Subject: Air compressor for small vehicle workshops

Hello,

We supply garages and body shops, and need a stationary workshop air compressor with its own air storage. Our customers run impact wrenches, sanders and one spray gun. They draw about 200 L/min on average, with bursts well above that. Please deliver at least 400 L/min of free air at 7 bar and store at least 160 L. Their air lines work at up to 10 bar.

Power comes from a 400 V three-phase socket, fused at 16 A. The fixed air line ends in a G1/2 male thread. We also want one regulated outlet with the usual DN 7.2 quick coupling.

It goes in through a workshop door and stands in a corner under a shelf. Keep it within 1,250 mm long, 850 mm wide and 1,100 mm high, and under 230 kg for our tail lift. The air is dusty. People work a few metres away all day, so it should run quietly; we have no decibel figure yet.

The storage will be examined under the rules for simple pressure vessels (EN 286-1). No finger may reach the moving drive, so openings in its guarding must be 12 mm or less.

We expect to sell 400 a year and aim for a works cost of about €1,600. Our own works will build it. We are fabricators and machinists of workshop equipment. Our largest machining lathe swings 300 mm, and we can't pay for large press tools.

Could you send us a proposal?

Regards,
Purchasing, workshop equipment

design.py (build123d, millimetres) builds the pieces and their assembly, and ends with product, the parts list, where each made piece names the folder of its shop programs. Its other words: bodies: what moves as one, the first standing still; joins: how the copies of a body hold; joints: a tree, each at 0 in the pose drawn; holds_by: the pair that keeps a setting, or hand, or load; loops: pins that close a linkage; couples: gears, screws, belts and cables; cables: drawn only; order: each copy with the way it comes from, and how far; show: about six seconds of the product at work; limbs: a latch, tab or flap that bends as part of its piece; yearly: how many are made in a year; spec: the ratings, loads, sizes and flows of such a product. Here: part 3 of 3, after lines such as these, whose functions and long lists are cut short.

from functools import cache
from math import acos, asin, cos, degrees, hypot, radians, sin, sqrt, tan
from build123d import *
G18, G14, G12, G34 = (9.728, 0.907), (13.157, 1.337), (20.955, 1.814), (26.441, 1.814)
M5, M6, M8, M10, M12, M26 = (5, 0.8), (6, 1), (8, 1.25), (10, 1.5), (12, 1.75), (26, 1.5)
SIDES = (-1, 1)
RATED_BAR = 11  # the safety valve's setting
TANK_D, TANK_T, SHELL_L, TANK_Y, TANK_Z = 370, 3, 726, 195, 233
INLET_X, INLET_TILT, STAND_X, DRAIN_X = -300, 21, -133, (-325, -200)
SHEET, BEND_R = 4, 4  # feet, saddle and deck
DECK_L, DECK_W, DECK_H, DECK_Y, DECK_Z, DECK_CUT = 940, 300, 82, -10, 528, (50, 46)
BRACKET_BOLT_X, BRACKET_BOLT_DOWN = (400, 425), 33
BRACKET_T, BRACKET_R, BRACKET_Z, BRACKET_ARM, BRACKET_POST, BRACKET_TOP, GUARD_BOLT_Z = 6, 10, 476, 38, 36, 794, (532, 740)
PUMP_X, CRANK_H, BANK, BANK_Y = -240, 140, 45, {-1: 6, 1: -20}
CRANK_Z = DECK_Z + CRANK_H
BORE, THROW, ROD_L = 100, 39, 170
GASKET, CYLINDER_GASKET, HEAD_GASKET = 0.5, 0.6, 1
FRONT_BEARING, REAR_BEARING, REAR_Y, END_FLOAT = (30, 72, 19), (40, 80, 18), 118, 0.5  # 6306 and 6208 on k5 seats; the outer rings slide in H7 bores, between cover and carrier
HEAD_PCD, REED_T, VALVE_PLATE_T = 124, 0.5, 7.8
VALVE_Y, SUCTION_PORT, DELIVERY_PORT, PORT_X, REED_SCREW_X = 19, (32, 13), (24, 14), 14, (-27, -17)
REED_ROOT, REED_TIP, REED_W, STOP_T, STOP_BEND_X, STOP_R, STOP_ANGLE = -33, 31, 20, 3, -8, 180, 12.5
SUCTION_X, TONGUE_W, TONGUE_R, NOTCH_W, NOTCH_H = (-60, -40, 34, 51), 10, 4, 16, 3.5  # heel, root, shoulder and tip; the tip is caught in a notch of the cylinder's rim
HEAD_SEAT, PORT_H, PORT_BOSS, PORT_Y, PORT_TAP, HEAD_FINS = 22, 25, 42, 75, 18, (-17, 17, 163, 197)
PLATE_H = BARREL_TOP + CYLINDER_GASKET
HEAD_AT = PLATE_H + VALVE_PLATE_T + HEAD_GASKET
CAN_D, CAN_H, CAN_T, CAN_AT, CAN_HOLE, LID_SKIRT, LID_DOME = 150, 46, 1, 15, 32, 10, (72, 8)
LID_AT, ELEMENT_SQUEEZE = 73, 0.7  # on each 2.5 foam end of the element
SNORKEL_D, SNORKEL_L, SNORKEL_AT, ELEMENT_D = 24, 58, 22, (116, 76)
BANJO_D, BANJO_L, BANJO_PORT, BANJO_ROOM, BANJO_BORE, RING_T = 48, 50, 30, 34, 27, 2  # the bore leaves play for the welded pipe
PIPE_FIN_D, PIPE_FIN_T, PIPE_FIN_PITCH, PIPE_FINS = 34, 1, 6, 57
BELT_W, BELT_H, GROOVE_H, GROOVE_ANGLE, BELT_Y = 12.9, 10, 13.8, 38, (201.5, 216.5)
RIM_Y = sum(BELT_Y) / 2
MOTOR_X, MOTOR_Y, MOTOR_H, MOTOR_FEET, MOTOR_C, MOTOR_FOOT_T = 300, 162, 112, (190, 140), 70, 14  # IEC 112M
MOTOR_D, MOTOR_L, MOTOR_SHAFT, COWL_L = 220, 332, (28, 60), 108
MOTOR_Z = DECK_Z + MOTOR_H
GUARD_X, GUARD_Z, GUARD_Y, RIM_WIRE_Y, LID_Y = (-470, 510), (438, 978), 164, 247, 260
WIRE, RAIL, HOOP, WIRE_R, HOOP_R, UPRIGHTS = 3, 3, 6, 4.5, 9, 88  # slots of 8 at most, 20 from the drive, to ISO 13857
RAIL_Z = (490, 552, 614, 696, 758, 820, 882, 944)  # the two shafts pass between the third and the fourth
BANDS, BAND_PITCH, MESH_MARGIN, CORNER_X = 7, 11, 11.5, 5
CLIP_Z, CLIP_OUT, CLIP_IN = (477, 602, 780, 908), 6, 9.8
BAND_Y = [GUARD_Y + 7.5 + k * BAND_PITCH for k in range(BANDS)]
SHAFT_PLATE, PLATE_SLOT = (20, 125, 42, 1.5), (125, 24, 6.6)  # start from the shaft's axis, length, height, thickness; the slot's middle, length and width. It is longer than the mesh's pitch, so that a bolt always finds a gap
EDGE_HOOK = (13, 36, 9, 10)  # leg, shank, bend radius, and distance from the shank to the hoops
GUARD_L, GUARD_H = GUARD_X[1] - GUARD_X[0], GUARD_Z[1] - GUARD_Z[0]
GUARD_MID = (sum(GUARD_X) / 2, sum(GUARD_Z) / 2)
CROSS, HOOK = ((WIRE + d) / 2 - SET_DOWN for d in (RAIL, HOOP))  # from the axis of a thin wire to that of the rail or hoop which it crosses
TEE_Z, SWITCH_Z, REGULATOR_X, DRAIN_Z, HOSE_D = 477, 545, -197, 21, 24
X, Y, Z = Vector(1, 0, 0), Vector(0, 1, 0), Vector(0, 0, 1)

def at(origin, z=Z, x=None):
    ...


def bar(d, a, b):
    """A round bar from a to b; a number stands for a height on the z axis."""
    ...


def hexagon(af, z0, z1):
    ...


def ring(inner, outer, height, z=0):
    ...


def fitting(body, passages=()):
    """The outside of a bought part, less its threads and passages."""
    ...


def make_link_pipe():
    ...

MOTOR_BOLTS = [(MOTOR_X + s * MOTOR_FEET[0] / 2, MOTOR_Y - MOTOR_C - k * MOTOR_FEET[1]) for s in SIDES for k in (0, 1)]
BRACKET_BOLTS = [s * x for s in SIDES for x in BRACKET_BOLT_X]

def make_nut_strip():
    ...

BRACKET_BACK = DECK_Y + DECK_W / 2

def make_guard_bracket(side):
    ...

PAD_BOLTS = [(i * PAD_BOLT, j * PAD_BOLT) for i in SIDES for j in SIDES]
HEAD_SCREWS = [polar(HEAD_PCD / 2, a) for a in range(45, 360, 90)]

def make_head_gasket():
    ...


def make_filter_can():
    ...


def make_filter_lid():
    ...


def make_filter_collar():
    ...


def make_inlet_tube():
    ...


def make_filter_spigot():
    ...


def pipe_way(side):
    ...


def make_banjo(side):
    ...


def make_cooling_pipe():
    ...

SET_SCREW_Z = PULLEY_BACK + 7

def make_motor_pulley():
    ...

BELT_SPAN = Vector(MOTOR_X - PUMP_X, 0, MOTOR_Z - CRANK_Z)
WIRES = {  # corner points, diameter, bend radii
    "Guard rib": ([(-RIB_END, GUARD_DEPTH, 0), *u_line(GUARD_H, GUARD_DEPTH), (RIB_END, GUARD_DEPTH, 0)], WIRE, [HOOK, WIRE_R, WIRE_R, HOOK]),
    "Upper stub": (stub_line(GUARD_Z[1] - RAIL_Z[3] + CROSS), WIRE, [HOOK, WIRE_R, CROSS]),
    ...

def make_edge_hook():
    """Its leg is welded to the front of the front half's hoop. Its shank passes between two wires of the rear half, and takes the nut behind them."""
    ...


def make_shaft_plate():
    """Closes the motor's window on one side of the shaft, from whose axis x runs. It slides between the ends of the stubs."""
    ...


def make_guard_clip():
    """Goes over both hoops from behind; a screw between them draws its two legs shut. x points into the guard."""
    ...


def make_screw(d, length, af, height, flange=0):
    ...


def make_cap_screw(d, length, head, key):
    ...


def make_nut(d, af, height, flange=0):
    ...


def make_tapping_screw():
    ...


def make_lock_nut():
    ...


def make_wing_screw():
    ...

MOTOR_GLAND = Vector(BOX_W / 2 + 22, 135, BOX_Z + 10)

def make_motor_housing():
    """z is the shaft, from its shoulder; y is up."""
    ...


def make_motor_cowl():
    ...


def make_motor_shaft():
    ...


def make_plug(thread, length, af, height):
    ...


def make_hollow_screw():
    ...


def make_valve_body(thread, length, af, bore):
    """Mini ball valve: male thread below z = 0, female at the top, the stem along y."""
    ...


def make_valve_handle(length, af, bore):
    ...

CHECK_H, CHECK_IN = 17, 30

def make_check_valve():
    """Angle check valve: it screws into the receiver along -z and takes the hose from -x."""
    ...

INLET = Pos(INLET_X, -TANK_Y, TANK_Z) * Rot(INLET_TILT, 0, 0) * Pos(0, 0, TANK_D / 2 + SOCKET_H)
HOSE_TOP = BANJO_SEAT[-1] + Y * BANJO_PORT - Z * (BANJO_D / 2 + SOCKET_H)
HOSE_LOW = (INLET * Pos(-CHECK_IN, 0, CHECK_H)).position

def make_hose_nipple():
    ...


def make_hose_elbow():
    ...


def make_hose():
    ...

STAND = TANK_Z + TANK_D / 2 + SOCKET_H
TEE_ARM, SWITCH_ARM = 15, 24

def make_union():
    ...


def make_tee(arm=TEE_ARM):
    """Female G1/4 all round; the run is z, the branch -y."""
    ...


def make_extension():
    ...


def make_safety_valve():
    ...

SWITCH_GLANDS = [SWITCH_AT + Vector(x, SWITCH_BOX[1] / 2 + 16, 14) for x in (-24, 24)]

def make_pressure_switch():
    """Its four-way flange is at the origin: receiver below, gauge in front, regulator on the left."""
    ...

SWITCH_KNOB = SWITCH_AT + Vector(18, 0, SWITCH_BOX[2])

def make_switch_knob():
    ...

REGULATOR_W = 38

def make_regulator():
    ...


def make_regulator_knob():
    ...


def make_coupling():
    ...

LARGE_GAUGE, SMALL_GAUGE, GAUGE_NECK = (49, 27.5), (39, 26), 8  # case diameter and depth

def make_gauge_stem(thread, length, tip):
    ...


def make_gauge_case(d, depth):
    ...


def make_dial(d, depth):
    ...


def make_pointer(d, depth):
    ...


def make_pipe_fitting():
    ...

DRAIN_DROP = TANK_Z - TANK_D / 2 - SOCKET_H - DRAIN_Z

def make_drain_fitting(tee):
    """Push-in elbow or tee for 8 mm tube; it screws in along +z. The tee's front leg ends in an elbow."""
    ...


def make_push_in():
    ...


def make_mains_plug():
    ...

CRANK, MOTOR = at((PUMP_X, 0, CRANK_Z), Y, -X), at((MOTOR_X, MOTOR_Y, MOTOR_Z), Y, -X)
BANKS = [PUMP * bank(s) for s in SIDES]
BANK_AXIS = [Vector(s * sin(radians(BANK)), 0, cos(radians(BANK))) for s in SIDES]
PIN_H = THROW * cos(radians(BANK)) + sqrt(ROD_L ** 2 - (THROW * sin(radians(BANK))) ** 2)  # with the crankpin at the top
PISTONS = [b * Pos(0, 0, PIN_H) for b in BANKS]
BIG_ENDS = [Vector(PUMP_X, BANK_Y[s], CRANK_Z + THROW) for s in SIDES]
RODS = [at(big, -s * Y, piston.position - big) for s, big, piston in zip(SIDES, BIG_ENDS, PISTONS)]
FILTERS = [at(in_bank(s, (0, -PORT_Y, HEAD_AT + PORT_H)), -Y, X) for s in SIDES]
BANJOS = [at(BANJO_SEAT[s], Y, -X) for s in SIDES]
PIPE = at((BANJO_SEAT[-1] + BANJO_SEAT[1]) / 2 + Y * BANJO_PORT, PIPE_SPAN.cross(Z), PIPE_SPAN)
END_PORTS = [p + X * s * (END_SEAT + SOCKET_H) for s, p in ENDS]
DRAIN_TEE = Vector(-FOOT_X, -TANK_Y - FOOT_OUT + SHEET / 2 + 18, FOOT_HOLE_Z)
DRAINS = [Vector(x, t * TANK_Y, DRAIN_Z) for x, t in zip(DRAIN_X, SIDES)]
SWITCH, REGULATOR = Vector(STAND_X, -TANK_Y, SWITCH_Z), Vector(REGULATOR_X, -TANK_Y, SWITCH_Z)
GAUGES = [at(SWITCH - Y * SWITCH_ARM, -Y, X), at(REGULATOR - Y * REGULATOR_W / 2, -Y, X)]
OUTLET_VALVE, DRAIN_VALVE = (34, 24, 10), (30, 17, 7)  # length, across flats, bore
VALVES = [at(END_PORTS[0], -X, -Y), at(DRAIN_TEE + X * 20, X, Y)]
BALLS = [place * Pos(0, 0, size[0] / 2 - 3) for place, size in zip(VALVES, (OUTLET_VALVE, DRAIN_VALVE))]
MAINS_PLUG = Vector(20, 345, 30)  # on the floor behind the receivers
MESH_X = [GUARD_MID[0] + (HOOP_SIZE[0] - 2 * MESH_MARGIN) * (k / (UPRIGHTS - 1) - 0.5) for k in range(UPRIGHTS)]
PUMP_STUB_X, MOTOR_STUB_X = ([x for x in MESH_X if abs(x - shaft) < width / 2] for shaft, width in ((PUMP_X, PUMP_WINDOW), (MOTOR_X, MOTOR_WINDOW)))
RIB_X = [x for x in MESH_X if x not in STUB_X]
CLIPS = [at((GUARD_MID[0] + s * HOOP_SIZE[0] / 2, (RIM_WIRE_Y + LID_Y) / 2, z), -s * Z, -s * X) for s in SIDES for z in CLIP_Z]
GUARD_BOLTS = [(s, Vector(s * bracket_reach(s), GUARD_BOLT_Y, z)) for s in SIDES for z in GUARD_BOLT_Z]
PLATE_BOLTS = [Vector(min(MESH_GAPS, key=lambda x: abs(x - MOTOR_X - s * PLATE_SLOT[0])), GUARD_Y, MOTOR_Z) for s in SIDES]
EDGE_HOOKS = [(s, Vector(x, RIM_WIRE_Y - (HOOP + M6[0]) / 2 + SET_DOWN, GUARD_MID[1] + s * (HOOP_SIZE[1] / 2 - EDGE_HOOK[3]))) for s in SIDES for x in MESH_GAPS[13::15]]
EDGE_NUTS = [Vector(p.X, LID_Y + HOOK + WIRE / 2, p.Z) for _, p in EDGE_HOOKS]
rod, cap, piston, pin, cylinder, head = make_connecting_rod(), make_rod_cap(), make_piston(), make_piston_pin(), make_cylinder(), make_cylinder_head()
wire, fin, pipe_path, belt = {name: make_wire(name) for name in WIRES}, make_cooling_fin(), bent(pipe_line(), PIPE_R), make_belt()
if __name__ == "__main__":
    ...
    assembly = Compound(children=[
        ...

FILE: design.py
        *[b * Pos(x, VALVE_Y, PLATE_H + VALVE_PLATE_T + REED_T + STOP_T) * make_cap_screw(5, 10, 8.5, 4) for b in BANKS for x in REED_SCREW_X],  # Reed screw, thread lock
        *[b * Pos(0, 0, HEAD_AT - HEAD_GASKET) * make_head_gasket() for b in BANKS],  # Head gasket
        *[b * Pos(0, 0, HEAD_AT) * head for b in BANKS],  # Cylinder head

        *[b * Pos(x, y, HEAD_AT + HEAD_SEAT) * make_cap_screw(10, 45, 16, 8) for b in BANKS for x, y in HEAD_SCREWS],  # Head screw
        *[f * make_filter_spigot() for f in FILTERS],  # Filter spigot
        *[f * Pos(0, 0, CAN_AT) * make_filter_can() for f in FILTERS],  # Filter can
        *[f * Pos(0, 0, CAN_AT) * make_filter_collar() for f in FILTERS],  # Filter collar
        *[f * at((0, 4 - CAN_D / 2, CAN_AT + SNORKEL_AT), -Y) * make_inlet_tube() for f in FILTERS],  # Inlet tube
        *[f * Pos(0, 0, CAN_AT - ELEMENT_SQUEEZE) * ring(ELEMENT_D[1], ELEMENT_D[0], LID_AT - LID_DOME[1] - CAN_AT + 2 * ELEMENT_SQUEEZE) for f in FILTERS],  # Filter element
        *[f * at((0, 0, LID_AT), -Z) * make_filter_lid() for f in FILTERS],  # Filter lid
        *[f * Pos(0, 0, LID_AT + CAN_T) * Rot(0, 0, 70) * make_wing_screw() for f in FILTERS],  # Wing screw
        BANJOS[0] * make_banjo(-1),  # Left banjo-1
        BANJOS[1] * make_banjo(1),  # Right banjo-1
        *[b * ring(26.3, 31.9, RING_T).moved(Pos(0, 0, z)) for z in (-RING_T, BANJO_L) for b in BANJOS],  # Sealing ring
        *[b * Pos(0, 0, BANJO_L + RING_T) * make_hollow_screw() for b in BANJOS],  # Hollow screw
        PIPE * make_cooling_pipe(),  # Cooling pipe-1
        *[PIPE * at(pipe_path @ u, pipe_path % u) * fin for u in (0.5 + (k - PIPE_FINS // 2) * PIPE_FIN_PITCH / pipe_path.length for k in range(PIPE_FINS))],  # Cooling fin
        MOTOR * make_motor_housing(),  # Motor-1
        MOTOR * make_motor_cowl(),  # Motor cowl-1
        MOTOR * make_motor_shaft(),  # Motor shaft-1
        *[Pos(x, y - MOTOR_FEET[1] / 2, DECK_Z - SHEET) * make_nut_strip() for x, y in MOTOR_BOLTS[::2]],  # Nut strip
        *[Pos(x, y, DECK_Z + MOTOR_FOOT_T) * make_screw(10, 30, 15, 9, 22) for x, y in MOTOR_BOLTS],  # Motor bolt
        MOTOR * Pos(0, 0, RIM_Y - MOTOR_Y) * make_motor_pulley(),  # Motor pulley-1
        MOTOR * at((MOTOR_SHAFT[0] / 2 + 13, 0, RIM_Y - MOTOR_Y + SET_SCREW_Z), X) * fitting([bar(8, -10, 0)], [hexagon(4, -4, 0)]),  # Set screw, thread lock-1

        *[at((PUMP_X, y, CRANK_Z), Y, BELT_SPAN) * belt for y in BELT_Y],  # V-belt
        Pos(0, 0, BRACKET_Z) * make_guard_bracket(-1),  # Left guard bracket-1
        Pos(0, 0, BRACKET_Z) * make_guard_bracket(1),  # Right guard bracket-1
        *[at((x, BRACKET_BACK + BRACKET_T, DECK_Z - BRACKET_BOLT_DOWN), Y) * make_screw(8, 20, 13, 8, 18) for x in BRACKET_BOLTS],  # Bracket bolt
        *[at((x, BRACKET_BACK - SHEET, DECK_Z - BRACKET_BOLT_DOWN), -Y) * make_nut(8, 13, 8, 18) for x in BRACKET_BOLTS],  # Bracket nut
        *[at((x, GUARD_Y, GUARD_MID[1]), X, -Z) * wire["Guard rib"] for x in RIB_X],  # Guard rib
        *[at((x - s * CORNER_X, GUARD_Y, GUARD_MID[1]), X, -Z) * wire["Corner wire"] for s, x in zip(SIDES, GUARD_X)],  # Corner wire
        *[at((x, GUARD_Y, GUARD_Z[1]), X, -Z) * wire["Upper stub"] for x in PUMP_STUB_X],  # Upper stub
        *[at((x, GUARD_Y, GUARD_Z[1]), X, -Z) * wire["Motor stub"] for x in MOTOR_STUB_X],  # Motor stub
        *[at((x, GUARD_Y, GUARD_Z[0]), -X, Z) * wire["Lower stub"] for x in MOTOR_STUB_X],  # Lower stub
        *[at((x, GUARD_Y, GUARD_Z[0]), -X, Z) * wire["Pump stub"] for x in PUMP_STUB_X],  # Pump stub
        *[Pos(GUARD_MID[0], GUARD_Y + CROSS, z) * wire["Guard rail"] for z in RAIL_Z],  # Guard rail
        *[at((GUARD_MID[0], y, GUARD_MID[1]), -Y, X) * wire["Guard hoop"] for y in (RIM_WIRE_Y, LID_Y)],  # Guard hoop
        *[at((GUARD_MID[0], y, GUARD_MID[1]), -Y, X) * wire["Guard band"] for y in BAND_Y],  # Guard band
        *[at((x, LID_Y + HOOK, GUARD_MID[1]), X, -Z) * wire["Upright wire"] for x in MESH_X],  # Upright wire
        *[Pos(GUARD_MID[0], LID_Y + HOOK - CROSS, z) * wire["Long wire"] for z in RAIL_Z],  # Long wire
        *[place * make_guard_clip() for place in CLIPS],  # Guard clip
        *[place * at(-X * CLIP_OUT, -X) * make_tapping_screw() for place in CLIPS],  # Clip screw
        *[at(p + X * s * BRACKET_T, s * X) * make_screw(6, 20, 10, 6, 14) for s, p in GUARD_BOLTS],  # Guard bolt
        *[at(p + Y * (WIRE / 2 + SHAFT_PLATE[3]), Y) * make_screw(6, 20, 10, 6, 14) for p in PLATE_BOLTS],  # Guard bolt

        *[at(p - X * s * WIRE, -s * X) * ring(6.4, 18, 1.6) for s, p in GUARD_BOLTS],  # Guard washer
        *[at(p - Y * (WIRE / 2), -Y) * ring(6.4, 18, 1.6) for p in PLATE_BOLTS],  # Guard washer
        *[at(p, Y) * ring(6.4, 18, 1.6) for p in EDGE_NUTS],  # Guard washer
        *[at(p - X * s * (WIRE + 1.6), -s * X) * make_lock_nut() for s, p in GUARD_BOLTS],  # Guard nut
        *[at(p - Y * (WIRE / 2 + 1.6), -Y) * make_lock_nut() for p in PLATE_BOLTS],  # Guard nut
        *[at(p + Y * 1.6, Y) * make_lock_nut() for p in EDGE_NUTS],  # Guard nut
        *[at((MOTOR_X, GUARD_Y + WIRE / 2, MOTOR_Z), Y, s * X) * make_shaft_plate() for s in SIDES],  # Shaft plate
        *[at(p, s * X, Y) * make_edge_hook() for s, p in EDGE_HOOKS],  # Edge hook
        INLET * make_check_valve(),  # Check valve-1
        at(HOSE_TOP, -Z) * make_hose_nipple(),  # Hose nipple-1
        Pos(HOSE_LOW) * make_hose_elbow(),  # Hose elbow-1
        make_hose(),  # Delivery hose-1
        Pos(STAND_X, -TANK_Y, STAND) * make_union(),  # Union-1
        Pos(STAND_X, -TANK_Y, TEE_Z) * make_tee(),  # Standpipe tee-1
        at((STAND_X, -TANK_Y - 18, TEE_Z), -Y) * make_safety_valve(),  # Safety valve-1
        Pos(STAND_X, -TANK_Y, TEE_Z + TEE_ARM) * make_extension(),  # Extension-1
        Pos(SWITCH) * make_pressure_switch(),  # Pressure switch-1
        Pos(SWITCH + SWITCH_KNOB) * make_switch_knob(),  # Switch knob-1
        Pos(REGULATOR) * make_regulator(),  # Regulator-1
        Pos(REGULATOR + Z * 30) * make_regulator_knob(),  # Regulator knob-1
        Pos(REGULATOR + Z * 18) * make_nut(26, 30, 7),  # Regulator nut-1
        at(REGULATOR - X * REGULATOR_W / 2, -X) * make_coupling(),  # Quick coupling-1
        GAUGES[0] * make_gauge_stem(G14, 13, 5),  # Receiver gauge stem-1
        GAUGES[0] * make_gauge_case(*LARGE_GAUGE),  # Receiver gauge case-1
        GAUGES[0] * make_dial(*LARGE_GAUGE),  # Receiver dial-1
        GAUGES[0] * make_pointer(*LARGE_GAUGE),  # Receiver pointer-1
        GAUGES[1] * make_gauge_stem(G18, 10, 4),  # Outlet gauge stem-1
        GAUGES[1] * make_gauge_case(*SMALL_GAUGE),  # Outlet gauge case-1
        GAUGES[1] * make_dial(*SMALL_GAUGE),  # Outlet dial-1
        GAUGES[1] * make_pointer(*SMALL_GAUGE),  # Outlet pointer-1
        VALVES[0] * make_valve_body(G12, *OUTLET_VALVE),  # Outlet valve-1
        BALLS[0] * make_valve_handle(*OUTLET_VALVE),  # Outlet handle-1
        at(END_PORTS[2], -X) * make_plug(G12, 11, 24, 9),  # End plug-1
        *[at(p, X) * make_pipe_fitting() for p in END_PORTS[1::2]],  # Pipe fitting
        Pos(END_PORTS[1].X + 6, 0, TANK_Z) * make_link_pipe(),  # Link pipe-1
        Pos(DRAINS[0] + Z * DRAIN_DROP) * make_drain_fitting(True),  # Drain tee-1
        Pos(DRAINS[1] + Z * DRAIN_DROP) * Rot(0, 0, 90) * make_drain_fitting(False),  # Drain elbow-1
        at(DRAIN_TEE, X, -Z) * make_tee(20),  # Foot tee-1
        at(DRAIN_TEE - Y * (18 + SHEET), -Y) * make_plug(G14, 13, 19, 7),  # Foot plug-1
        at(DRAIN_TEE - X * 20, -X) * make_push_in(),  # Push-in fitting-1
        VALVES[1] * make_valve_body(G14, *DRAIN_VALVE),  # Drain valve-1
        BALLS[1] * make_valve_handle(*DRAIN_VALVE),  # Drain handle-1
        at(MAINS_PLUG, X) * make_mains_plug(),  # Mains plug-1
    ])


def copies(name, first, last=None):
    """copies("Foot", 4) is Foot-1 to Foot-4; copies("Foot", 3, 4) is Foot-3 and Foot-4."""
    return [f"{name}-{k}" for k in (range(first, last + 1) if last else range(1, first + 1))]


def piston_rings(n):
    return [*copies("Piston ring", 2 * n - 1, 2 * n), f"Oil ring-{n}"]


def made(name, material, finish, **more):
    return {name: {"folder": name.lower().replace(" ", "_").replace("-", "_"), "material": material, "finish": finish, **more}}


def bought(name, what, material, finish, *threads, **more):
    return {name: {"bought": what, "material": material, "finish": finish, **({"threads": list(threads)} if threads else {}), **more}}


def thread(size, a, b, male=True):
    a, b = (Z * p if isinstance(p, (int, float)) else Vector(p) for p in (a, b))
    return {"male": male, "d": size[0], "pitch": size[1], "from": a, "to": b}


def tapped(size, a, b):
    return thread(size, a, b, False)


def put(names, way=None, travel=60, **more):
    return {"put": [names] if isinstance(names, str) else names, **({"from": way, "travel": travel} if way else {}), **more}


def group(name, steps, way=None, travel=60, **more):
    return [{"group": name, "steps": steps}, put("@" + name, way, travel, **more)]


S235, S355, DC01, IRON, ALLOY, SPRING = "mild steel S235", "structural steel S355", "steel DC01", "cast iron", "aluminium A356", "stainless spring steel 301"
GREY, BLACK, SATIN, ZINC, DARK = "#a9abb0 paint", "#141414 paint", "#232426 paint", "zinc steel", "blackened steel"
MOTOR_NAME = "three-phase motor, multi-mount frame 112M on feet, 4 kW, 1440 rpm, 400 V, IP55"
SWITCH_NAME = "compressor pressure switch 8 to 10 bar, 400 V 3-pole, with 10 A thermal overload, unloader and G1/4 four-way flange"
REGULATOR_NAME, HOSE_NAME = "pressure regulator G1/4, 0.5 to 10 bar", "convoluted PTFE hose DN16 with stainless braid and crimped G1/2 ends, 230 C, 25 bar"
GAUGE_NAMES = ("back-entry pressure gauge 50, 0 to 16 bar, G1/4", "back-entry pressure gauge 40, 0 to 16 bar, G1/8")
VALVE_NAMES = ("mini ball valve G1/2, male to female, lever handle, 15 bar", "mini ball valve G1/4, male to female, lever handle, 15 bar")
TEE_THREADS = {arm: [tapped(G14, s * arm, s * (arm - 10)) for s in SIDES] + [tapped(G14, -Y * 18, -Y * 8)] for arm in (TEE_ARM, 20)}
UNION_TOP, EXTENSION_TOP, REGULATOR_IN = TEE_Z - TEE_ARM - STAND, SWITCH_Z - SWITCH_ARM - TEE_Z - TEE_ARM, STAND_X - SWITCH_ARM - REGULATOR_X
pieces = {
    **made("Front shell", S235, GREY), **made("Rear shell", S235, GREY), **made("Dished end", S235, GREY),
    **made("Large socket", S235, GREY), **made("Small socket", S235, GREY), **made("Data plate", DC01, GREY),
    **made("Foot", S235, GREY), **made("Saddle half", S235, GREY), **made("Link pipe", S235, ZINC),
    **made("Deck", S235, BLACK), **made("Nut strip", S235, ZINC), **made("Left guard bracket", S355, BLACK), **made("Right guard bracket", S355, BLACK),
    **made("Crankcase", IRON, SATIN), **made("Front cover", IRON, SATIN), **made("Bearing carrier", IRON, SATIN),
    **made("Crankshaft", "ductile iron", "steel"), **made("Counterweight", S235, "steel"), **made("End washer", S355, ZINC),
    **made("Connecting rod", ALLOY, "aluminium"), **made("Rod cap", ALLOY, "aluminium"),
    **made("Piston", ALLOY, "aluminium"), **made("Piston pin", "case-hardening steel 16MnCr5", "steel"), **made("Cylinder", IRON, SATIN),
    **made("Cylinder head", IRON, SATIN, threads=[tapped(G34, (0, -PORT_Y, PORT_H), (0, PORT_TAP - PORT_Y, PORT_H))]),
    **made("Valve plate", S235, DARK), **made("Lift stop", S235, DARK),
    **made("Suction reed", SPRING, "stainless steel", flexible=True), **made("Delivery reed", SPRING, "stainless steel", flexible=True),
    **{k: v for name in ("Base", "Cover", "Carrier") for k, v in made(name + " gasket", "card", "#3a3a3a card").items()},  # oil-proof gasket paper, on the crankcase
    **made("Cylinder gasket", "copper", SATIN), **made("Head gasket", "copper", SATIN),  # soft sheet for the hot joints; a coat of FKM rubber on both faces seals them
    **made("Filter spigot", S235, BLACK, threads=[thread(G34, -15, -3)]), **made("Filter can", DC01, BLACK), **made("Filter collar", S235, BLACK),
    **made("Filter lid", DC01, BLACK), **made("Inlet tube", S235, BLACK),
    **made("Left banjo", S235, SATIN), **made("Right banjo", S235, SATIN), **made("Hose socket", S235, SATIN),
    **made("Cooling pipe", S235, SATIN), **made("Cooling fin", DC01, SATIN),
    **made("Flywheel", IRON, SATIN), **made("Motor pulley", IRON, SATIN),
    **{k: v for name in WIRES for k, v in made(name, S235, BLACK).items()},
    **made("Shaft plate", DC01, BLACK), **made("Edge hook", S235, BLACK, threads=[thread(M6, X * 20, X * EDGE_HOOK[1])]),  # the thread is masked when the basket is painted
    # Pipe threads are made up with sealant; thread lock also seals the tapped holes that open into the crankcase
    **bought("Weld nut", "hexagon weld nut DIN 929 M10", "mild steel", "steel", tapped(M10, -1.15, 6.85)),
    **bought("Deck bolt", "serrated hex flange bolt M10 x 20, class 8.8, zinc plated, DIN 6921", "steel", ZINC, thread(M10, 0, -20)),
    **bought("Pump bolt", "serrated hex flange bolt M10 x 40, class 8.8, zinc plated, DIN 6921", "steel", ZINC, thread(M10, 0, -40)),
    **bought("Motor bolt", "serrated hex flange bolt M10 x 30, class 8.8, zinc plated, DIN 6921", "steel", ZINC, thread(M10, 0, -30)),
    **bought("Bracket bolt", "hex flange bolt M8 x 20, class 8.8, zinc plated, DIN 6921", "steel", ZINC, thread(M8, 0, -20)),
    **bought("Bracket nut", "serrated flange nut M8, zinc plated, DIN 6923", "steel", ZINC, tapped(M8, 0, 8)),
    **bought("Guard bolt", "hex flange bolt M6 x 20, class 8.8, zinc plated, DIN 6921", "steel", ZINC, thread(M6, 0, -20)),
    **bought("Guard washer", "large washer DIN 9021 M6", "steel", ZINC), "Guard nut": {"bought": "ISO7040 M6"},
    "Cover screw, thread lock": {"bought": "ISO4017 M6x20", "finish": DARK}, "Carrier bolt, thread lock": {"bought": "ISO4017 M10x25", "finish": DARK},
    "Cylinder bolt, thread lock": {"bought": "ISO4017 M10x25", "finish": DARK}, "Crank bolt, thread lock": {"bought": "ISO4017 M12x35"},
    "Weight screw, thread lock": {"bought": "ISO4762 M8x40"}, "Rod screw, thread lock": {"bought": "ISO4762 M6x35"}, "Clip screw": {"bought": "TAPPING 3.5x16", "finish": DARK},
    "Rod dowel": {"bought": "ISO2338 4x16"}, "Valve pin": {"bought": "ISO2338 4x16"},
    "Head screw": {"bought": "ISO4762 M10x45", "finish": DARK}, "Reed screw, thread lock": {"bought": "ISO4762 M5x10"}, "Set screw, thread lock": {"bought": "ISO4026 M8x10"},
    **bought("Wing screw", "wing screw DIN 316 M6 x 12", "steel", ZINC, thread(M6, 0, -12)),
    **bought("Hollow screw", "long banjo bolt M26 x 1.5 x 69", "steel", DARK, thread(M26, -BANJO_L - 2 * RING_T - 15, -BANJO_L)),
    **bought("Sealing ring", "copper sealing ring DIN 7603 A 26 x 32 x 2", "copper", "copper"),
    **bought("Key", "parallel key DIN6885 A 8 x 7 x 32, steel C45", "steel C45", "steel"),
    **{k: v for part in ("inner", "outer") for name, size in (("Front", "6306 C3, 30 x 72 x 19"), ("Rear", "6208 C3, 40 x 80 x 18"))
       for k, v in bought(f"{name} bearing {part} ring", "open deep-groove ball bearing " + size, "bearing steel", "steel").items()},
    **bought("Pin circlip", "bore circlip DIN 472 20 x 1, groove 21 x 1.1", "spring steel", DARK, flexible=True),
    **bought("Piston ring", "split piston ring 100 x 3", "cast iron", DARK, flexible=True),
    **bought("Oil ring", "split piston ring 100 x 3, slotted oil scraper", "cast iron", DARK, flexible=True),
    **bought("Shaft seal", "rotary shaft seal 35 x 52 x 7, type A, nbr", "rubber NBR", "black rubber"),
    **bought("Small-end bush", "wrapped bronze bush 20 x 23 x 25 with oil hole, CuSn8", "phosphor bronze", "bronze"),
    **bought("Sight glass", "oil sight glass G3/4", "brass", "brass", thread(G34, 0, -11)), **bought("Sight window", "oil sight glass G3/4", "glass", "clear"),
    **bought("Oil plug", "hexagon plug G1/4", "steel", DARK, thread(G14, 0, -10)), **bought("Breather", "filler and breather plug G1/4", "steel", DARK, thread(G14, 0, -11)),
    **bought("Filter element", "pleated air filter element 116 x 76 x 51 with foam ends", "foam", "#d8c9a0 foam", grams=60),  # paper between the ends
    **bought("Motor", MOTOR_NAME, "aluminium", "#c4c5c7 paint", grams=19720), **bought("Motor cowl", MOTOR_NAME, "mild steel", BLACK, grams=870),
    **bought("Motor shaft", MOTOR_NAME, "steel C45", "steel", grams=8410),
    **bought("V-belt", "narrow V-belt SPA, 13 x 10, datum length 1882", "rubber", "black rubber", grams=230, flexible=True),
    **bought("Guard clip", "screw clamp for two 6 mm wires", "PA6", "black plastic"),
    **bought("Check valve", "angle check valve G1/2 with unloader port, 16 bar", "brass", "brass", thread(G12, 0, -11), tapped(G12, (-CHECK_IN, 0, CHECK_H), (12 - CHECK_IN, 0, CHECK_H))),
    **bought("Hose nipple", HOSE_NAME, "steel", ZINC, thread(G12, 0, -11)), **bought("Hose elbow", HOSE_NAME, "steel", ZINC, thread(G12, 0, X * 11)),
    **bought("Delivery hose", HOSE_NAME, "rubber FKM", "#b3aaa2 rubber", grams=350),
    **bought("Union", "straight union G1/4, male", "steel C45", ZINC, thread(G14, 0, -10), thread(G14, UNION_TOP, UNION_TOP + 9)),
    **bought("Standpipe tee", "tee G1/4, female", "brass", "brass", *TEE_THREADS[TEE_ARM]), **bought("Foot tee", "long tee G1/4, female", "brass", "nickel", *TEE_THREADS[20]),
    **bought("Safety valve", "safety valve G1/4, 11 bar", "brass", "brass", thread(G14, 0, -9)),
    **bought("Extension", "long nipple G1/4", "steel C45", ZINC, thread(G14, 0, -9), thread(G14, EXTENSION_TOP, EXTENSION_TOP + 9)),
    **bought("Pressure switch", SWITCH_NAME, "PA6", "#2a2b2d plastic", *[tapped(G14, way * SWITCH_ARM, way * (SWITCH_ARM - 14)) for way in (-Z, -Y, -X)], grams=600),
    **bought("Switch knob", SWITCH_NAME, "PA6", "#d9dbdb plastic"),
    **bought("Regulator", REGULATOR_NAME, "zinc", BLACK, thread(G14, X * REGULATOR_IN, X * (REGULATOR_IN + 10)),
             tapped(G14, -X * REGULATOR_W / 2, X * (11 - REGULATOR_W / 2)), tapped(G18, -Y * REGULATOR_W / 2, Y * (11 - REGULATOR_W / 2)), thread(M26, 18, 30), grams=160),
    **bought("Regulator knob", REGULATOR_NAME, "acetal", "black plastic"), **bought("Regulator nut", "panel nut for the regulator, M26 x 1.5", "brass", "nickel", tapped(M26, 0, 7)),
    **bought("Quick coupling", "quick coupling DN 7.2, G1/4 male, self-closing", "brass", "nickel", thread(G14, 0, -10)),
    **{k: v for name, what, size, length in zip(("Receiver", "Outlet"), GAUGE_NAMES, (G14, G18), (11, 8)) for k, v in {
        **bought(name + " gauge stem", what, "brass", "brass", thread(size, 0, -length)), **bought(name + " gauge case", what, S235, BLACK, grams=50),
        **bought(name + " dial", what, "aluminium", "white paint"),
        **bought(name + " pointer", what, "aluminium", BLACK)}.items()},
    **{k: v for name, what, size, (length, _, _) in zip(("Outlet", "Drain"), VALVE_NAMES, (G12, G14), (OUTLET_VALVE, DRAIN_VALVE)) for k, v in {
        **bought(name + " valve", what, "brass", "nickel", thread(size, 0, -10), tapped(size, length, length - 10)), **bought(name + " handle", what, "PA6", "black plastic")}.items()},
    **bought("End plug", "hexagon plug G1/2", "steel", ZINC, thread(G12, 0, -11)), **bought("Foot plug", "long hexagon plug G1/4", "steel", ZINC, thread(G14, 0, -13)),
    **bought("Pipe fitting", "compression fitting G1/2 for 15 mm pipe", "steel", ZINC, thread(G12, 0, -11)),
    **bought("Drain tee", "push-in tee G1/4 with plug-in elbow, 8 mm tube, 16 bar", "brass", "nickel", thread(G14, 0, 9)),
    **bought("Drain elbow", "push-in elbow G1/4, 8 mm tube, 16 bar", "brass", "nickel", thread(G14, 0, 9)),
    **bought("Push-in fitting", "push-in fitting G1/4, 8 mm tube, 16 bar", "brass", "nickel", thread(G14, 0, -8)),
    **bought("Mains plug", "CEE plug 16 A 400 V, 3P + N + E", "PA6", "red plastic", grams=180),
}

SHELLS, BANJO_COPIES = ("Front shell-1", "Rear shell-1"), ("Left banjo-1", "Right banjo-1")
RIBS, RAILS = copies("Guard rib", len(RIB_X)), copies("Guard rail", len(RAIL_Z))
UPPER_STUBS, LOWER_STUBS, PUMP_STUBS = copies("Upper stub", len(PUMP_STUB_X)), copies("Lower stub", len(MOTOR_STUB_X)), copies("Pump stub", len(PUMP_STUB_X))
MOTOR_STUBS = copies("Motor stub", len(MOTOR_STUB_X))

BAND_COPIES, LID_COPIES, LID_RAILS = copies("Guard band", BANDS), copies("Upright wire", len(MESH_X)), copies("Long wire", len(RAIL_Z))
FINS = copies("Cooling fin", PIPE_FINS)
welds = [  # MIG; the weld nuts are projection welded
    *[(f"Dished end-{k + 1}", SHELLS[k // 2]) for k in range(4)], *[(f"Foot-{k + 1}", SHELLS[k // 4]) for k in range(8)],
    *zip(copies("Large socket", 5), [*copies("Dished end", 4), SHELLS[0]]), ("Hose socket-1", BANJO_COPIES[0]), *zip(copies("Small socket", 3), [*SHELLS, SHELLS[0]]),
    ("Data plate-1", "Dished end-1"), *zip(copies("Saddle half", 2), SHELLS), ("Saddle half-1", "Saddle half-2"),
    *zip(copies("Weld nut", 12), ["Saddle half-1"] * 4 + ["Saddle half-2"] * 4 + ["Deck-1"] * 4),
    *[(f"{name}-{k}", f"Filter can-{k}") for name in ("Filter spigot", "Filter collar", "Inlet tube") for k in (1, 2)], *[("Cooling pipe-1", b) for b in BANJO_COPIES],
    # Every crossing of the guard's wires is resistance welded; only those at the wires' ends and the outer rails are listed
    *[(w, "Guard hoop-1") for w in RIBS + RAILS + UPPER_STUBS + MOTOR_STUBS + LOWER_STUBS + PUMP_STUBS],
    *[(w, RAILS[3]) for w in UPPER_STUBS + MOTOR_STUBS], *[(w, RAILS[2]) for w in LOWER_STUBS],
    *[(w, rail) for w in BAND_COPIES + copies("Corner wire", 2) for rail in (RAILS[0], RAILS[-1])], *[(w, "Guard hoop-2") for w in LID_COPIES + LID_RAILS],
    *[(w, "Guard hoop-1") for w in copies("Edge hook", 10)],
]
joins = [
    *[[a, b, "weld"] for a, b in welds],
    *[[fin, "Cooling pipe-1", "solder"] for fin in FINS],  # hard soldered on their edges with a torch; soft solder would not bear the air's heat
    *[[f"{name} bearing inner ring-1", "Crankshaft-1", "press"] for name in ("Front", "Rear")], ["Shaft seal-1", "Bearing carrier-1", "press"],
    *[[pin, f"{seat}-{k // 2 + 1}", "press"] for name, seat in (("Rod dowel", "Connecting rod"), ("Valve pin", "Valve plate")) for k, pin in enumerate(copies(name, 4))],
    *[[f"Small-end bush-{k}", f"Connecting rod-{k}", "press"] for k in (1, 2)],
    *[[clip, f"Piston-{k // 2 + 1}", "snap"] for k, clip in enumerate(copies("Pin circlip", 4))],
    *[[one, f"Piston-{n}", "snap"] for n in (1, 2) for one in piston_rings(n)],  # sprung over the crown; they float in their grooves
    *[[clip, hoop, how] for clip in copies("Guard clip", 8) for hoop in copies("Guard hoop", 2) for how in ("clamp", "snap")],  # pushed on, then screwed tight
    *[["Link pipe-1", nut, "crimp"] for nut in copies("Pipe fitting", 2)],  # the nuts draw cutting rings into the pipe
]


def receiver_steps(k):
    """k is 0 for the front receiver and 1 for the rear one."""
    left, right = 2 * k + 1, 2 * k + 2
    steps = [put(SHELLS[k]), put(f"Dished end-{left}", -X), put(f"Dished end-{right}", X), put(f"Large socket-{left}", -X), put(f"Large socket-{right}", X),
             put(f"Small socket-{k + 1}", -Z), put(copies("Foot", 4 * k + 1, 4 * k + 4), -Z)]
    return steps if k else steps + [put("Small socket-3", Z), put("Large socket-5", INLET.z_axis.direction), put("Data plate-1", -X)]


def rod_steps(k):
    """The cap is passed round the crankpin through the cylinder's opening; the rod and its screws follow from above."""
    n, along, across = k + 1, RODS[k].x_axis.direction, RODS[k].y_axis.direction
    rod = [put(f"Connecting rod-{n}"), put(f"Small-end bush-{n}", Y), put(copies("Rod dowel", 2 * n - 1, 2 * n), -along)]
    return [put(f"Rod cap-{n}", path=[along * -21, across * -53, along * 66, across * 38, BANK_AXIS[k] * 160]),
            *group(f"rod {n}", rod, along, 120), put(copies("Rod screw, thread lock", 2 * n - 1, 2 * n), along, 120)]


def cylinder_steps(k):
    n, up = k + 1, BANK_AXIS[k]
    bolts = [put(f"Cylinder bolt, thread lock-{4 * k + j + 1}", path=[up * 26, BANKS[k].x_axis.direction * x / 2 + Y * y * 2]) for j, (x, y) in enumerate(PAD_BOLTS)]
    return [put(f"Base gasket-{n}", up, 140), put(f"Piston-{n}", up, 80), put(f"Piston pin-{n}", Y, 100), put(f"Pin circlip-{2 * n - 1}", -Y), put(f"Pin circlip-{2 * n}", Y),
            *[put(one, up) for one in piston_rings(n)[::-1]], put(f"Cylinder-{n}", up, 160), *bolts]


def head_steps(k):
    n, up = k + 1, BANK_AXIS[k]
    valves = [put(f"Valve plate-{n}"), put(copies("Valve pin", 2 * n - 1, 2 * n), up), put(f"Delivery reed-{n}", up), put(f"Lift stop-{n}", up),
              put(copies("Reed screw, thread lock", 2 * n - 1, 2 * n), up)]
    can = [put(f"Filter spigot-{n}"), put(f"Filter can-{n}", -Y, 80), put(f"Filter collar-{n}", -Y, 80), put(f"Inlet tube-{n}", -Z)]
    return [put(f"Cylinder gasket-{n}", up), put(f"Suction reed-{n}", up), *group(f"valves {n}", valves, up), put(f"Head gasket-{n}", up), put(f"Cylinder head-{n}", up),
            put(copies("Head screw", 4 * n - 3, 4 * n), up), *group(f"filter {n}", can, -Y), put(f"Filter element-{n}", -Y, 80), put(f"Filter lid-{n}", -Y), put(f"Wing screw-{n}", -Y)]


crank_steps = [put("Crankshaft-1"), put(copies("Counterweight", 2), -Z), put(copies("Weight screw, thread lock", 4), -Z, 70),
               put(["Front bearing inner ring-1", "Front bearing outer ring-1"], -Y), put(["Rear bearing inner ring-1", "Rear bearing outer ring-1"], Y, 120)]
pipe_steps = [put("Cooling pipe-1"), put(FINS, along="Cooling pipe-1"), put("Left banjo-1", -pipe_way(-1)), put("Right banjo-1", -pipe_way(1)), put("Hose socket-1", -Z)]
pump_steps = [put("Crankcase-1"), *group("crank", crank_steps, Y, 180), put("Carrier gasket-1", Y, 160), put("Bearing carrier-1", Y, 170), put(copies("Carrier bolt, thread lock", 4), Y),
              put("Shaft seal-1", Y, 100), *rod_steps(0), *rod_steps(1), *cylinder_steps(0), *cylinder_steps(1), put("Cover gasket-1", -Y), put("Front cover-1", -Y),
              put(copies("Cover screw, thread lock", 4), -Y), put(["Sight glass-1", "Sight window-1"], -Y), put("Oil plug-1", -Y), put("Breather-1", Z), *head_steps(0), *head_steps(1),
              put(copies("Sealing ring", 2), Y), *group("cooling pipe", pipe_steps, Y), put(copies("Sealing ring", 3, 4), Y), put(copies("Hollow screw", 2), Y, 80)]
basket_steps = [put("Guard hoop-1"), put(RAILS, -Y, 100), put(RIBS + UPPER_STUBS + MOTOR_STUBS + LOWER_STUBS + PUMP_STUBS, X, GUARD_L), put(copies("Corner wire", 2), -Y), put(BAND_COPIES, -Y, 100),
                put(copies("Edge hook", 5), path=[-Y, Z * 8, Y * 70]), put(copies("Edge hook", 6, 10), path=[-Y, -Z * 8, Y * 70])]

deck_steps = [put("Deck-1"), put(copies("Weld nut", 9, 12), -Z), *group("pump", pump_steps, Z), put(copies("Pump bolt", 4), Z, 45),
              put(["Motor-1", "Motor cowl-1", "Motor shaft-1"], Z), put(copies("Nut strip", 2), -Z),
              put(copies("Motor bolt", 2), path=[Z * 31, -X * 50]), put(copies("Motor bolt", 3, 4), path=[Z * 31, X * 50]),
              put(["Left guard bracket-1", "Right guard bracket-1"], Y), put(copies("Bracket bolt", 4), Y), put(copies("Bracket nut", 4), -Y)]
# A jig sets the two halves to their width for welding
saddle_steps = [*group("front wall", [put("Saddle half-1"), put(copies("Weld nut", 4), Y)]), *group("rear wall", [put("Saddle half-2"), put(copies("Weld nut", 5, 8), -Y)], Z, 120)]
control_steps = [put("Standpipe tee-1"), put("Safety valve-1", -Y), put("Extension-1", Z), put(["Pressure switch-1", "Switch knob-1"], Z),
                 put(["Regulator-1", "Regulator knob-1"], -X), put("Regulator nut-1", Z), put("Quick coupling-1", -X)]
order = [
    *group("front receiver", receiver_steps(0)), *group("saddle", saddle_steps, Z), *group("rear receiver", receiver_steps(1), -Z),
    *group("deck", deck_steps, Z, 120), put(copies("Deck bolt", 4), -Y), put(copies("Deck bolt", 5, 8), Y),
    *group("basket", basket_steps, Y, 120), put(copies("Guard bolt", 2), -X), put(copies("Guard bolt", 3, 4), X),
    put(copies("Guard washer", 2), X, 25), put(copies("Guard washer", 3, 4), -X, 25), put(copies("Guard nut", 2), X, 25), put(copies("Guard nut", 3, 4), -X, 25),
    put(copies("Shaft plate", 2), Y), put(copies("Guard bolt", 5, 6), Y), put(copies("Guard washer", 5, 6), -Y, 25), put(copies("Guard nut", 5, 6), -Y, 25),  # set when the belts are tight
    put("Key-1", -Z, 10), put("Flywheel-1", Y, 100), put("End washer-1", Y), put("Crank bolt, thread lock-1", Y),
    *group("pulley", [put("Motor pulley-1"), put("Set screw, thread lock-1", -X)], Y, 100),
    put(copies("V-belt", 2), in_place="wound"),  # endless: laid over the wheels with the motor slid in, then tensioned
    put("Check valve-1", INLET.z_axis.direction, 20), put("Hose nipple-1", -Z, 20), put("Hose elbow-1", -X, 20),
    put("Delivery hose-1", in_place="threaded"),  # it comes with both ends crimped on, and the elbow's swivel nut is done up last
    put("Union-1", Z), *group("controls", control_steps, Z),  # built on the bench, and fitted by the union's nut
    *[put([f"{name} {part}-1" for part in ("gauge stem", "gauge case", "dial", "pointer")], -Y) for name in ("Receiver", "Outlet")],
    put(["Outlet valve-1", "Outlet handle-1"], -X), put("End plug-1", -X), put(copies("Pipe fitting", 2), X), put("Link pipe-1", X),
    put(["Drain tee-1", "Drain elbow-1"], -Z, 12), put("Foot tee-1", X), put("Foot plug-1", -Y), put("Push-in fitting-1", -X), put(["Drain valve-1", "Drain handle-1"], X),
    *group("guard lid", [put("Guard hoop-2"), put(LID_RAILS, Y), put(LID_COPIES, Y)], Y), put(copies("Guard clip", 8), Y, 35),
    put(copies("Clip screw", 4), -X, 20), put(copies("Clip screw", 5, 8), X, 20),
    put(copies("Guard washer", 7, 16), Y, 25), put(copies("Guard nut", 7, 16), Y, 25), put("Mains plug-1", Y),
]


def cable(d, *stations):
    return {"d": d, "finish": "black rubber", "through": [["frame", point, way] for point, way in stations]}


GLANDS = [SWITCH + gland for gland in SWITCH_GLANDS]
SUCTION_LIFT = degrees(asin((CYLINDER_GASKET - REED_T + NOTCH_H) / (SUCTION_X[3] - SUCTION_X[1])))
product = {
    "name": "Twin-receiver belt-driven air compressor, 4 kW, 2 x 90 L, 10 bar", "yearly": 400, "pieces": pieces,
    "bodies": {
        "frame": [], "motor": ["Motor shaft-1", "Motor pulley-1", "Set screw, thread lock-1"],
        "crank": ["Crankshaft-1", *copies("Counterweight", 2), *copies("Weight screw, thread lock", 4), "Front bearing inner ring-1", "Rear bearing inner ring-1",
                  "Key-1", "Flywheel-1", "End washer-1", "Crank bolt, thread lock-1"],
        **{f"{side} rod": [f"Connecting rod-{n}", f"Rod cap-{n}", f"Small-end bush-{n}", *copies("Rod dowel", 2 * n - 1, 2 * n), *copies("Rod screw, thread lock", 2 * n - 1, 2 * n)]
           for n, side in ((1, "left"), (2, "right"))},
        **{f"{side} piston": [f"Piston-{n}", f"Piston pin-{n}", *copies("Pin circlip", 2 * n - 1, 2 * n), *piston_rings(n)] for n, side in ((1, "left"), (2, "right"))},
        "receiver gauge": ["Receiver pointer-1"], "outlet gauge": ["Outlet pointer-1"],
        "switch": ["Switch knob-1"], "regulator": ["Regulator knob-1"], "outlet": ["Outlet handle-1"], "drain": ["Drain handle-1"]},
    "joins": joins,
    "joints": [
        # The motor also slides in the deck's slots, and its four bolts clamp it; it is drawn fixed, with the belts tight
        {"name": "motor", "type": "hinge", "on": "frame", "moves": "motor", "at": (MOTOR_X, MOTOR_Y, MOTOR_Z), "axis": Y},
        {"name": "crank", "type": "hinge", "on": "frame", "moves": "crank", "at": (PUMP_X, REAR_Y, CRANK_Z), "axis": Y},
        *[{"name": f"{side} rod", "type": "hinge", "on": "crank", "moves": f"{side} rod", "at": big, "axis": Y} for side, big in zip(("left", "right"), BIG_ENDS)],
        *[{"name": f"{side} piston", "type": "slide", "on": "frame", "moves": f"{side} piston", "at": place.position, "axis": axis, "range": [ROD_L - THROW - PIN_H, ROD_L + THROW - PIN_H]}
          for side, place, axis in zip(("left", "right"), PISTONS, BANK_AXIS)],
        *[{"name": name, "type": "hinge", "on": "frame", "moves": name, "at": (place * Pos(0, 0, GAUGE_NECK + size[1])).position, "axis": Y, "range": [0, 270], "holds_by": "load"}
          for name, place, size in zip(("receiver gauge", "outlet gauge"), GAUGES, (LARGE_GAUGE, SMALL_GAUGE))],
        # Inside these bought units the switch snaps over, the regulator's knob runs on a screw, and the balls stay by the friction of their seats
        {"name": "switch", "type": "hinge", "on": "frame", "moves": "switch", "at": SWITCH + SWITCH_KNOB, "axis": Z, "range": [0, 90]},
        {"name": "regulator", "type": "hinge", "on": "frame", "moves": "regulator", "at": REGULATOR + Z * 30, "axis": -Z, "range": [0, 6 * 360]},
        *[{"name": name, "type": "hinge", "on": "frame", "moves": name, "at": ball.position, "axis": Z, "range": [0, 90]} for name, ball in zip(("outlet", "drain"), BALLS)]],
    "loops": [{"between": [f"{side} rod", f"{side} piston"], "at": place.position, "axis": Y} for side, place in zip(("left", "right"), PISTONS)],
    "couples": [{"follows": "crank", "drive": "motor", "between": ["Flywheel-1", "Motor pulley-1"], "belt": "V-belt-1"}],  # the second belt carries half the load
    # Each reed bends along its length and is opened and shut by the air
    "limbs": [{"name": f"{name} reed {n}", "of": f"{name.title()} reed-{n}", "box": [(root, y - 11.5, -1), (tip + 3, y + 11.5, 1)], "at": (place * Pos(root, way * VALVE_Y, z)).position,
               "axis": -way * Y, "range": [0, lift]} for n, place in enumerate(BANKS, 1) for name, way, root, tip, y, z, lift in
              (("suction", -1, SUCTION_X[1], SUCTION_X[3], -VALVE_Y, PLATE_H - REED_T, SUCTION_LIFT), ("delivery", 1, STOP_BEND_X, REED_TIP, 0, PLATE_H + VALVE_PLATE_T + REED_T, STOP_ANGLE / 2))],
    "cables": [
        # Motor cable and mains cable: three phases and earth. The earth runs on to the motor's housing, and the serrated bolts bond deck and receivers.
        # The switch carries the overload, and the supply the 16 A fuses. The cores and terminals are not drawn
        cable(11, (GLANDS[1], Y), ((-60, -110, 578), X), ((20, -125, 545), X), ((165, 20, 536), Y), ((185, 82, 620), Z), ((182, 80, 733), Z), ((MOTOR * Pos(MOTOR_GLAND)).position, X)),
        cable(11, (GLANDS[0], Y), ((-113, -106, 565), X * 2 - Z), ((-70, -150, 545), -Y), ((-70, -192, 497), -Z), ((-130, -172, 442), -X),
              ((-230, -180, 434), -X), ((-375, -100, 420), Y), ((-350, 200, 427), Y), ((-290, 335, 372), X + Y - Z), ((-190, 389, 233), X - Z * 2), (MAINS_PLUG, X)),
        cable(6, ((INLET * Pos(-20, 22, CHECK_H + 16)).position, Y), ((-220, -186, 450), X), ((-135, -174, 475), X + Z), (SWITCH + Vector(30, 0, 2), Z)),
        cable(8, (DRAINS[1] - X * 24, -X), ((-328, 110, 18), -Y), (DRAINS[0] + Y * 24, -Y)),
        cable(8, (DRAINS[0] - Y * 53 - X * 26, -X), ((-450, -305, 20), -Y), (DRAIN_TEE - X * 42, X))],
    "order": order,
    "spec": {
        "size": [1100, 760, 980], "grams": 200000, "volts": 400, "watts": 4000, "rpm": 1440, "mates": [["Outlet valve-1", "G1/2"]],  # 570 rpm at the pump, 700 L/min, two thirds of the time at most
        "loads": [*[{"in": shell, "bar": RATED_BAR} for shell in SHELLS], {"joint": "crank", "newton_metres": 250},  # peaks at 10 bar
                  {"on": "Crankshaft-1", "newtons": 8700, "way": -Z, "at": BIG_ENDS[1]}],
        "flows": [{"of": "air", "bar": RATED_BAR, "in": END_PORTS[0] + X * 30, "out": END_PORTS[0] - X * (OUTLET_VALVE[0] - 3), "open": {"outlet": 0}, "shut": {"outlet": 90}, "bore": 8}]},
    "show": [{"move": {"outlet": 90, "drain": 90}, "seconds": 0.6}, {"move": {"switch": 90}, "seconds": 0.6},
             {"move": {"motor": 2725, "receiver gauge": 170, "outlet gauge": 135}, "seconds": 4.8, "steady": True}],
}
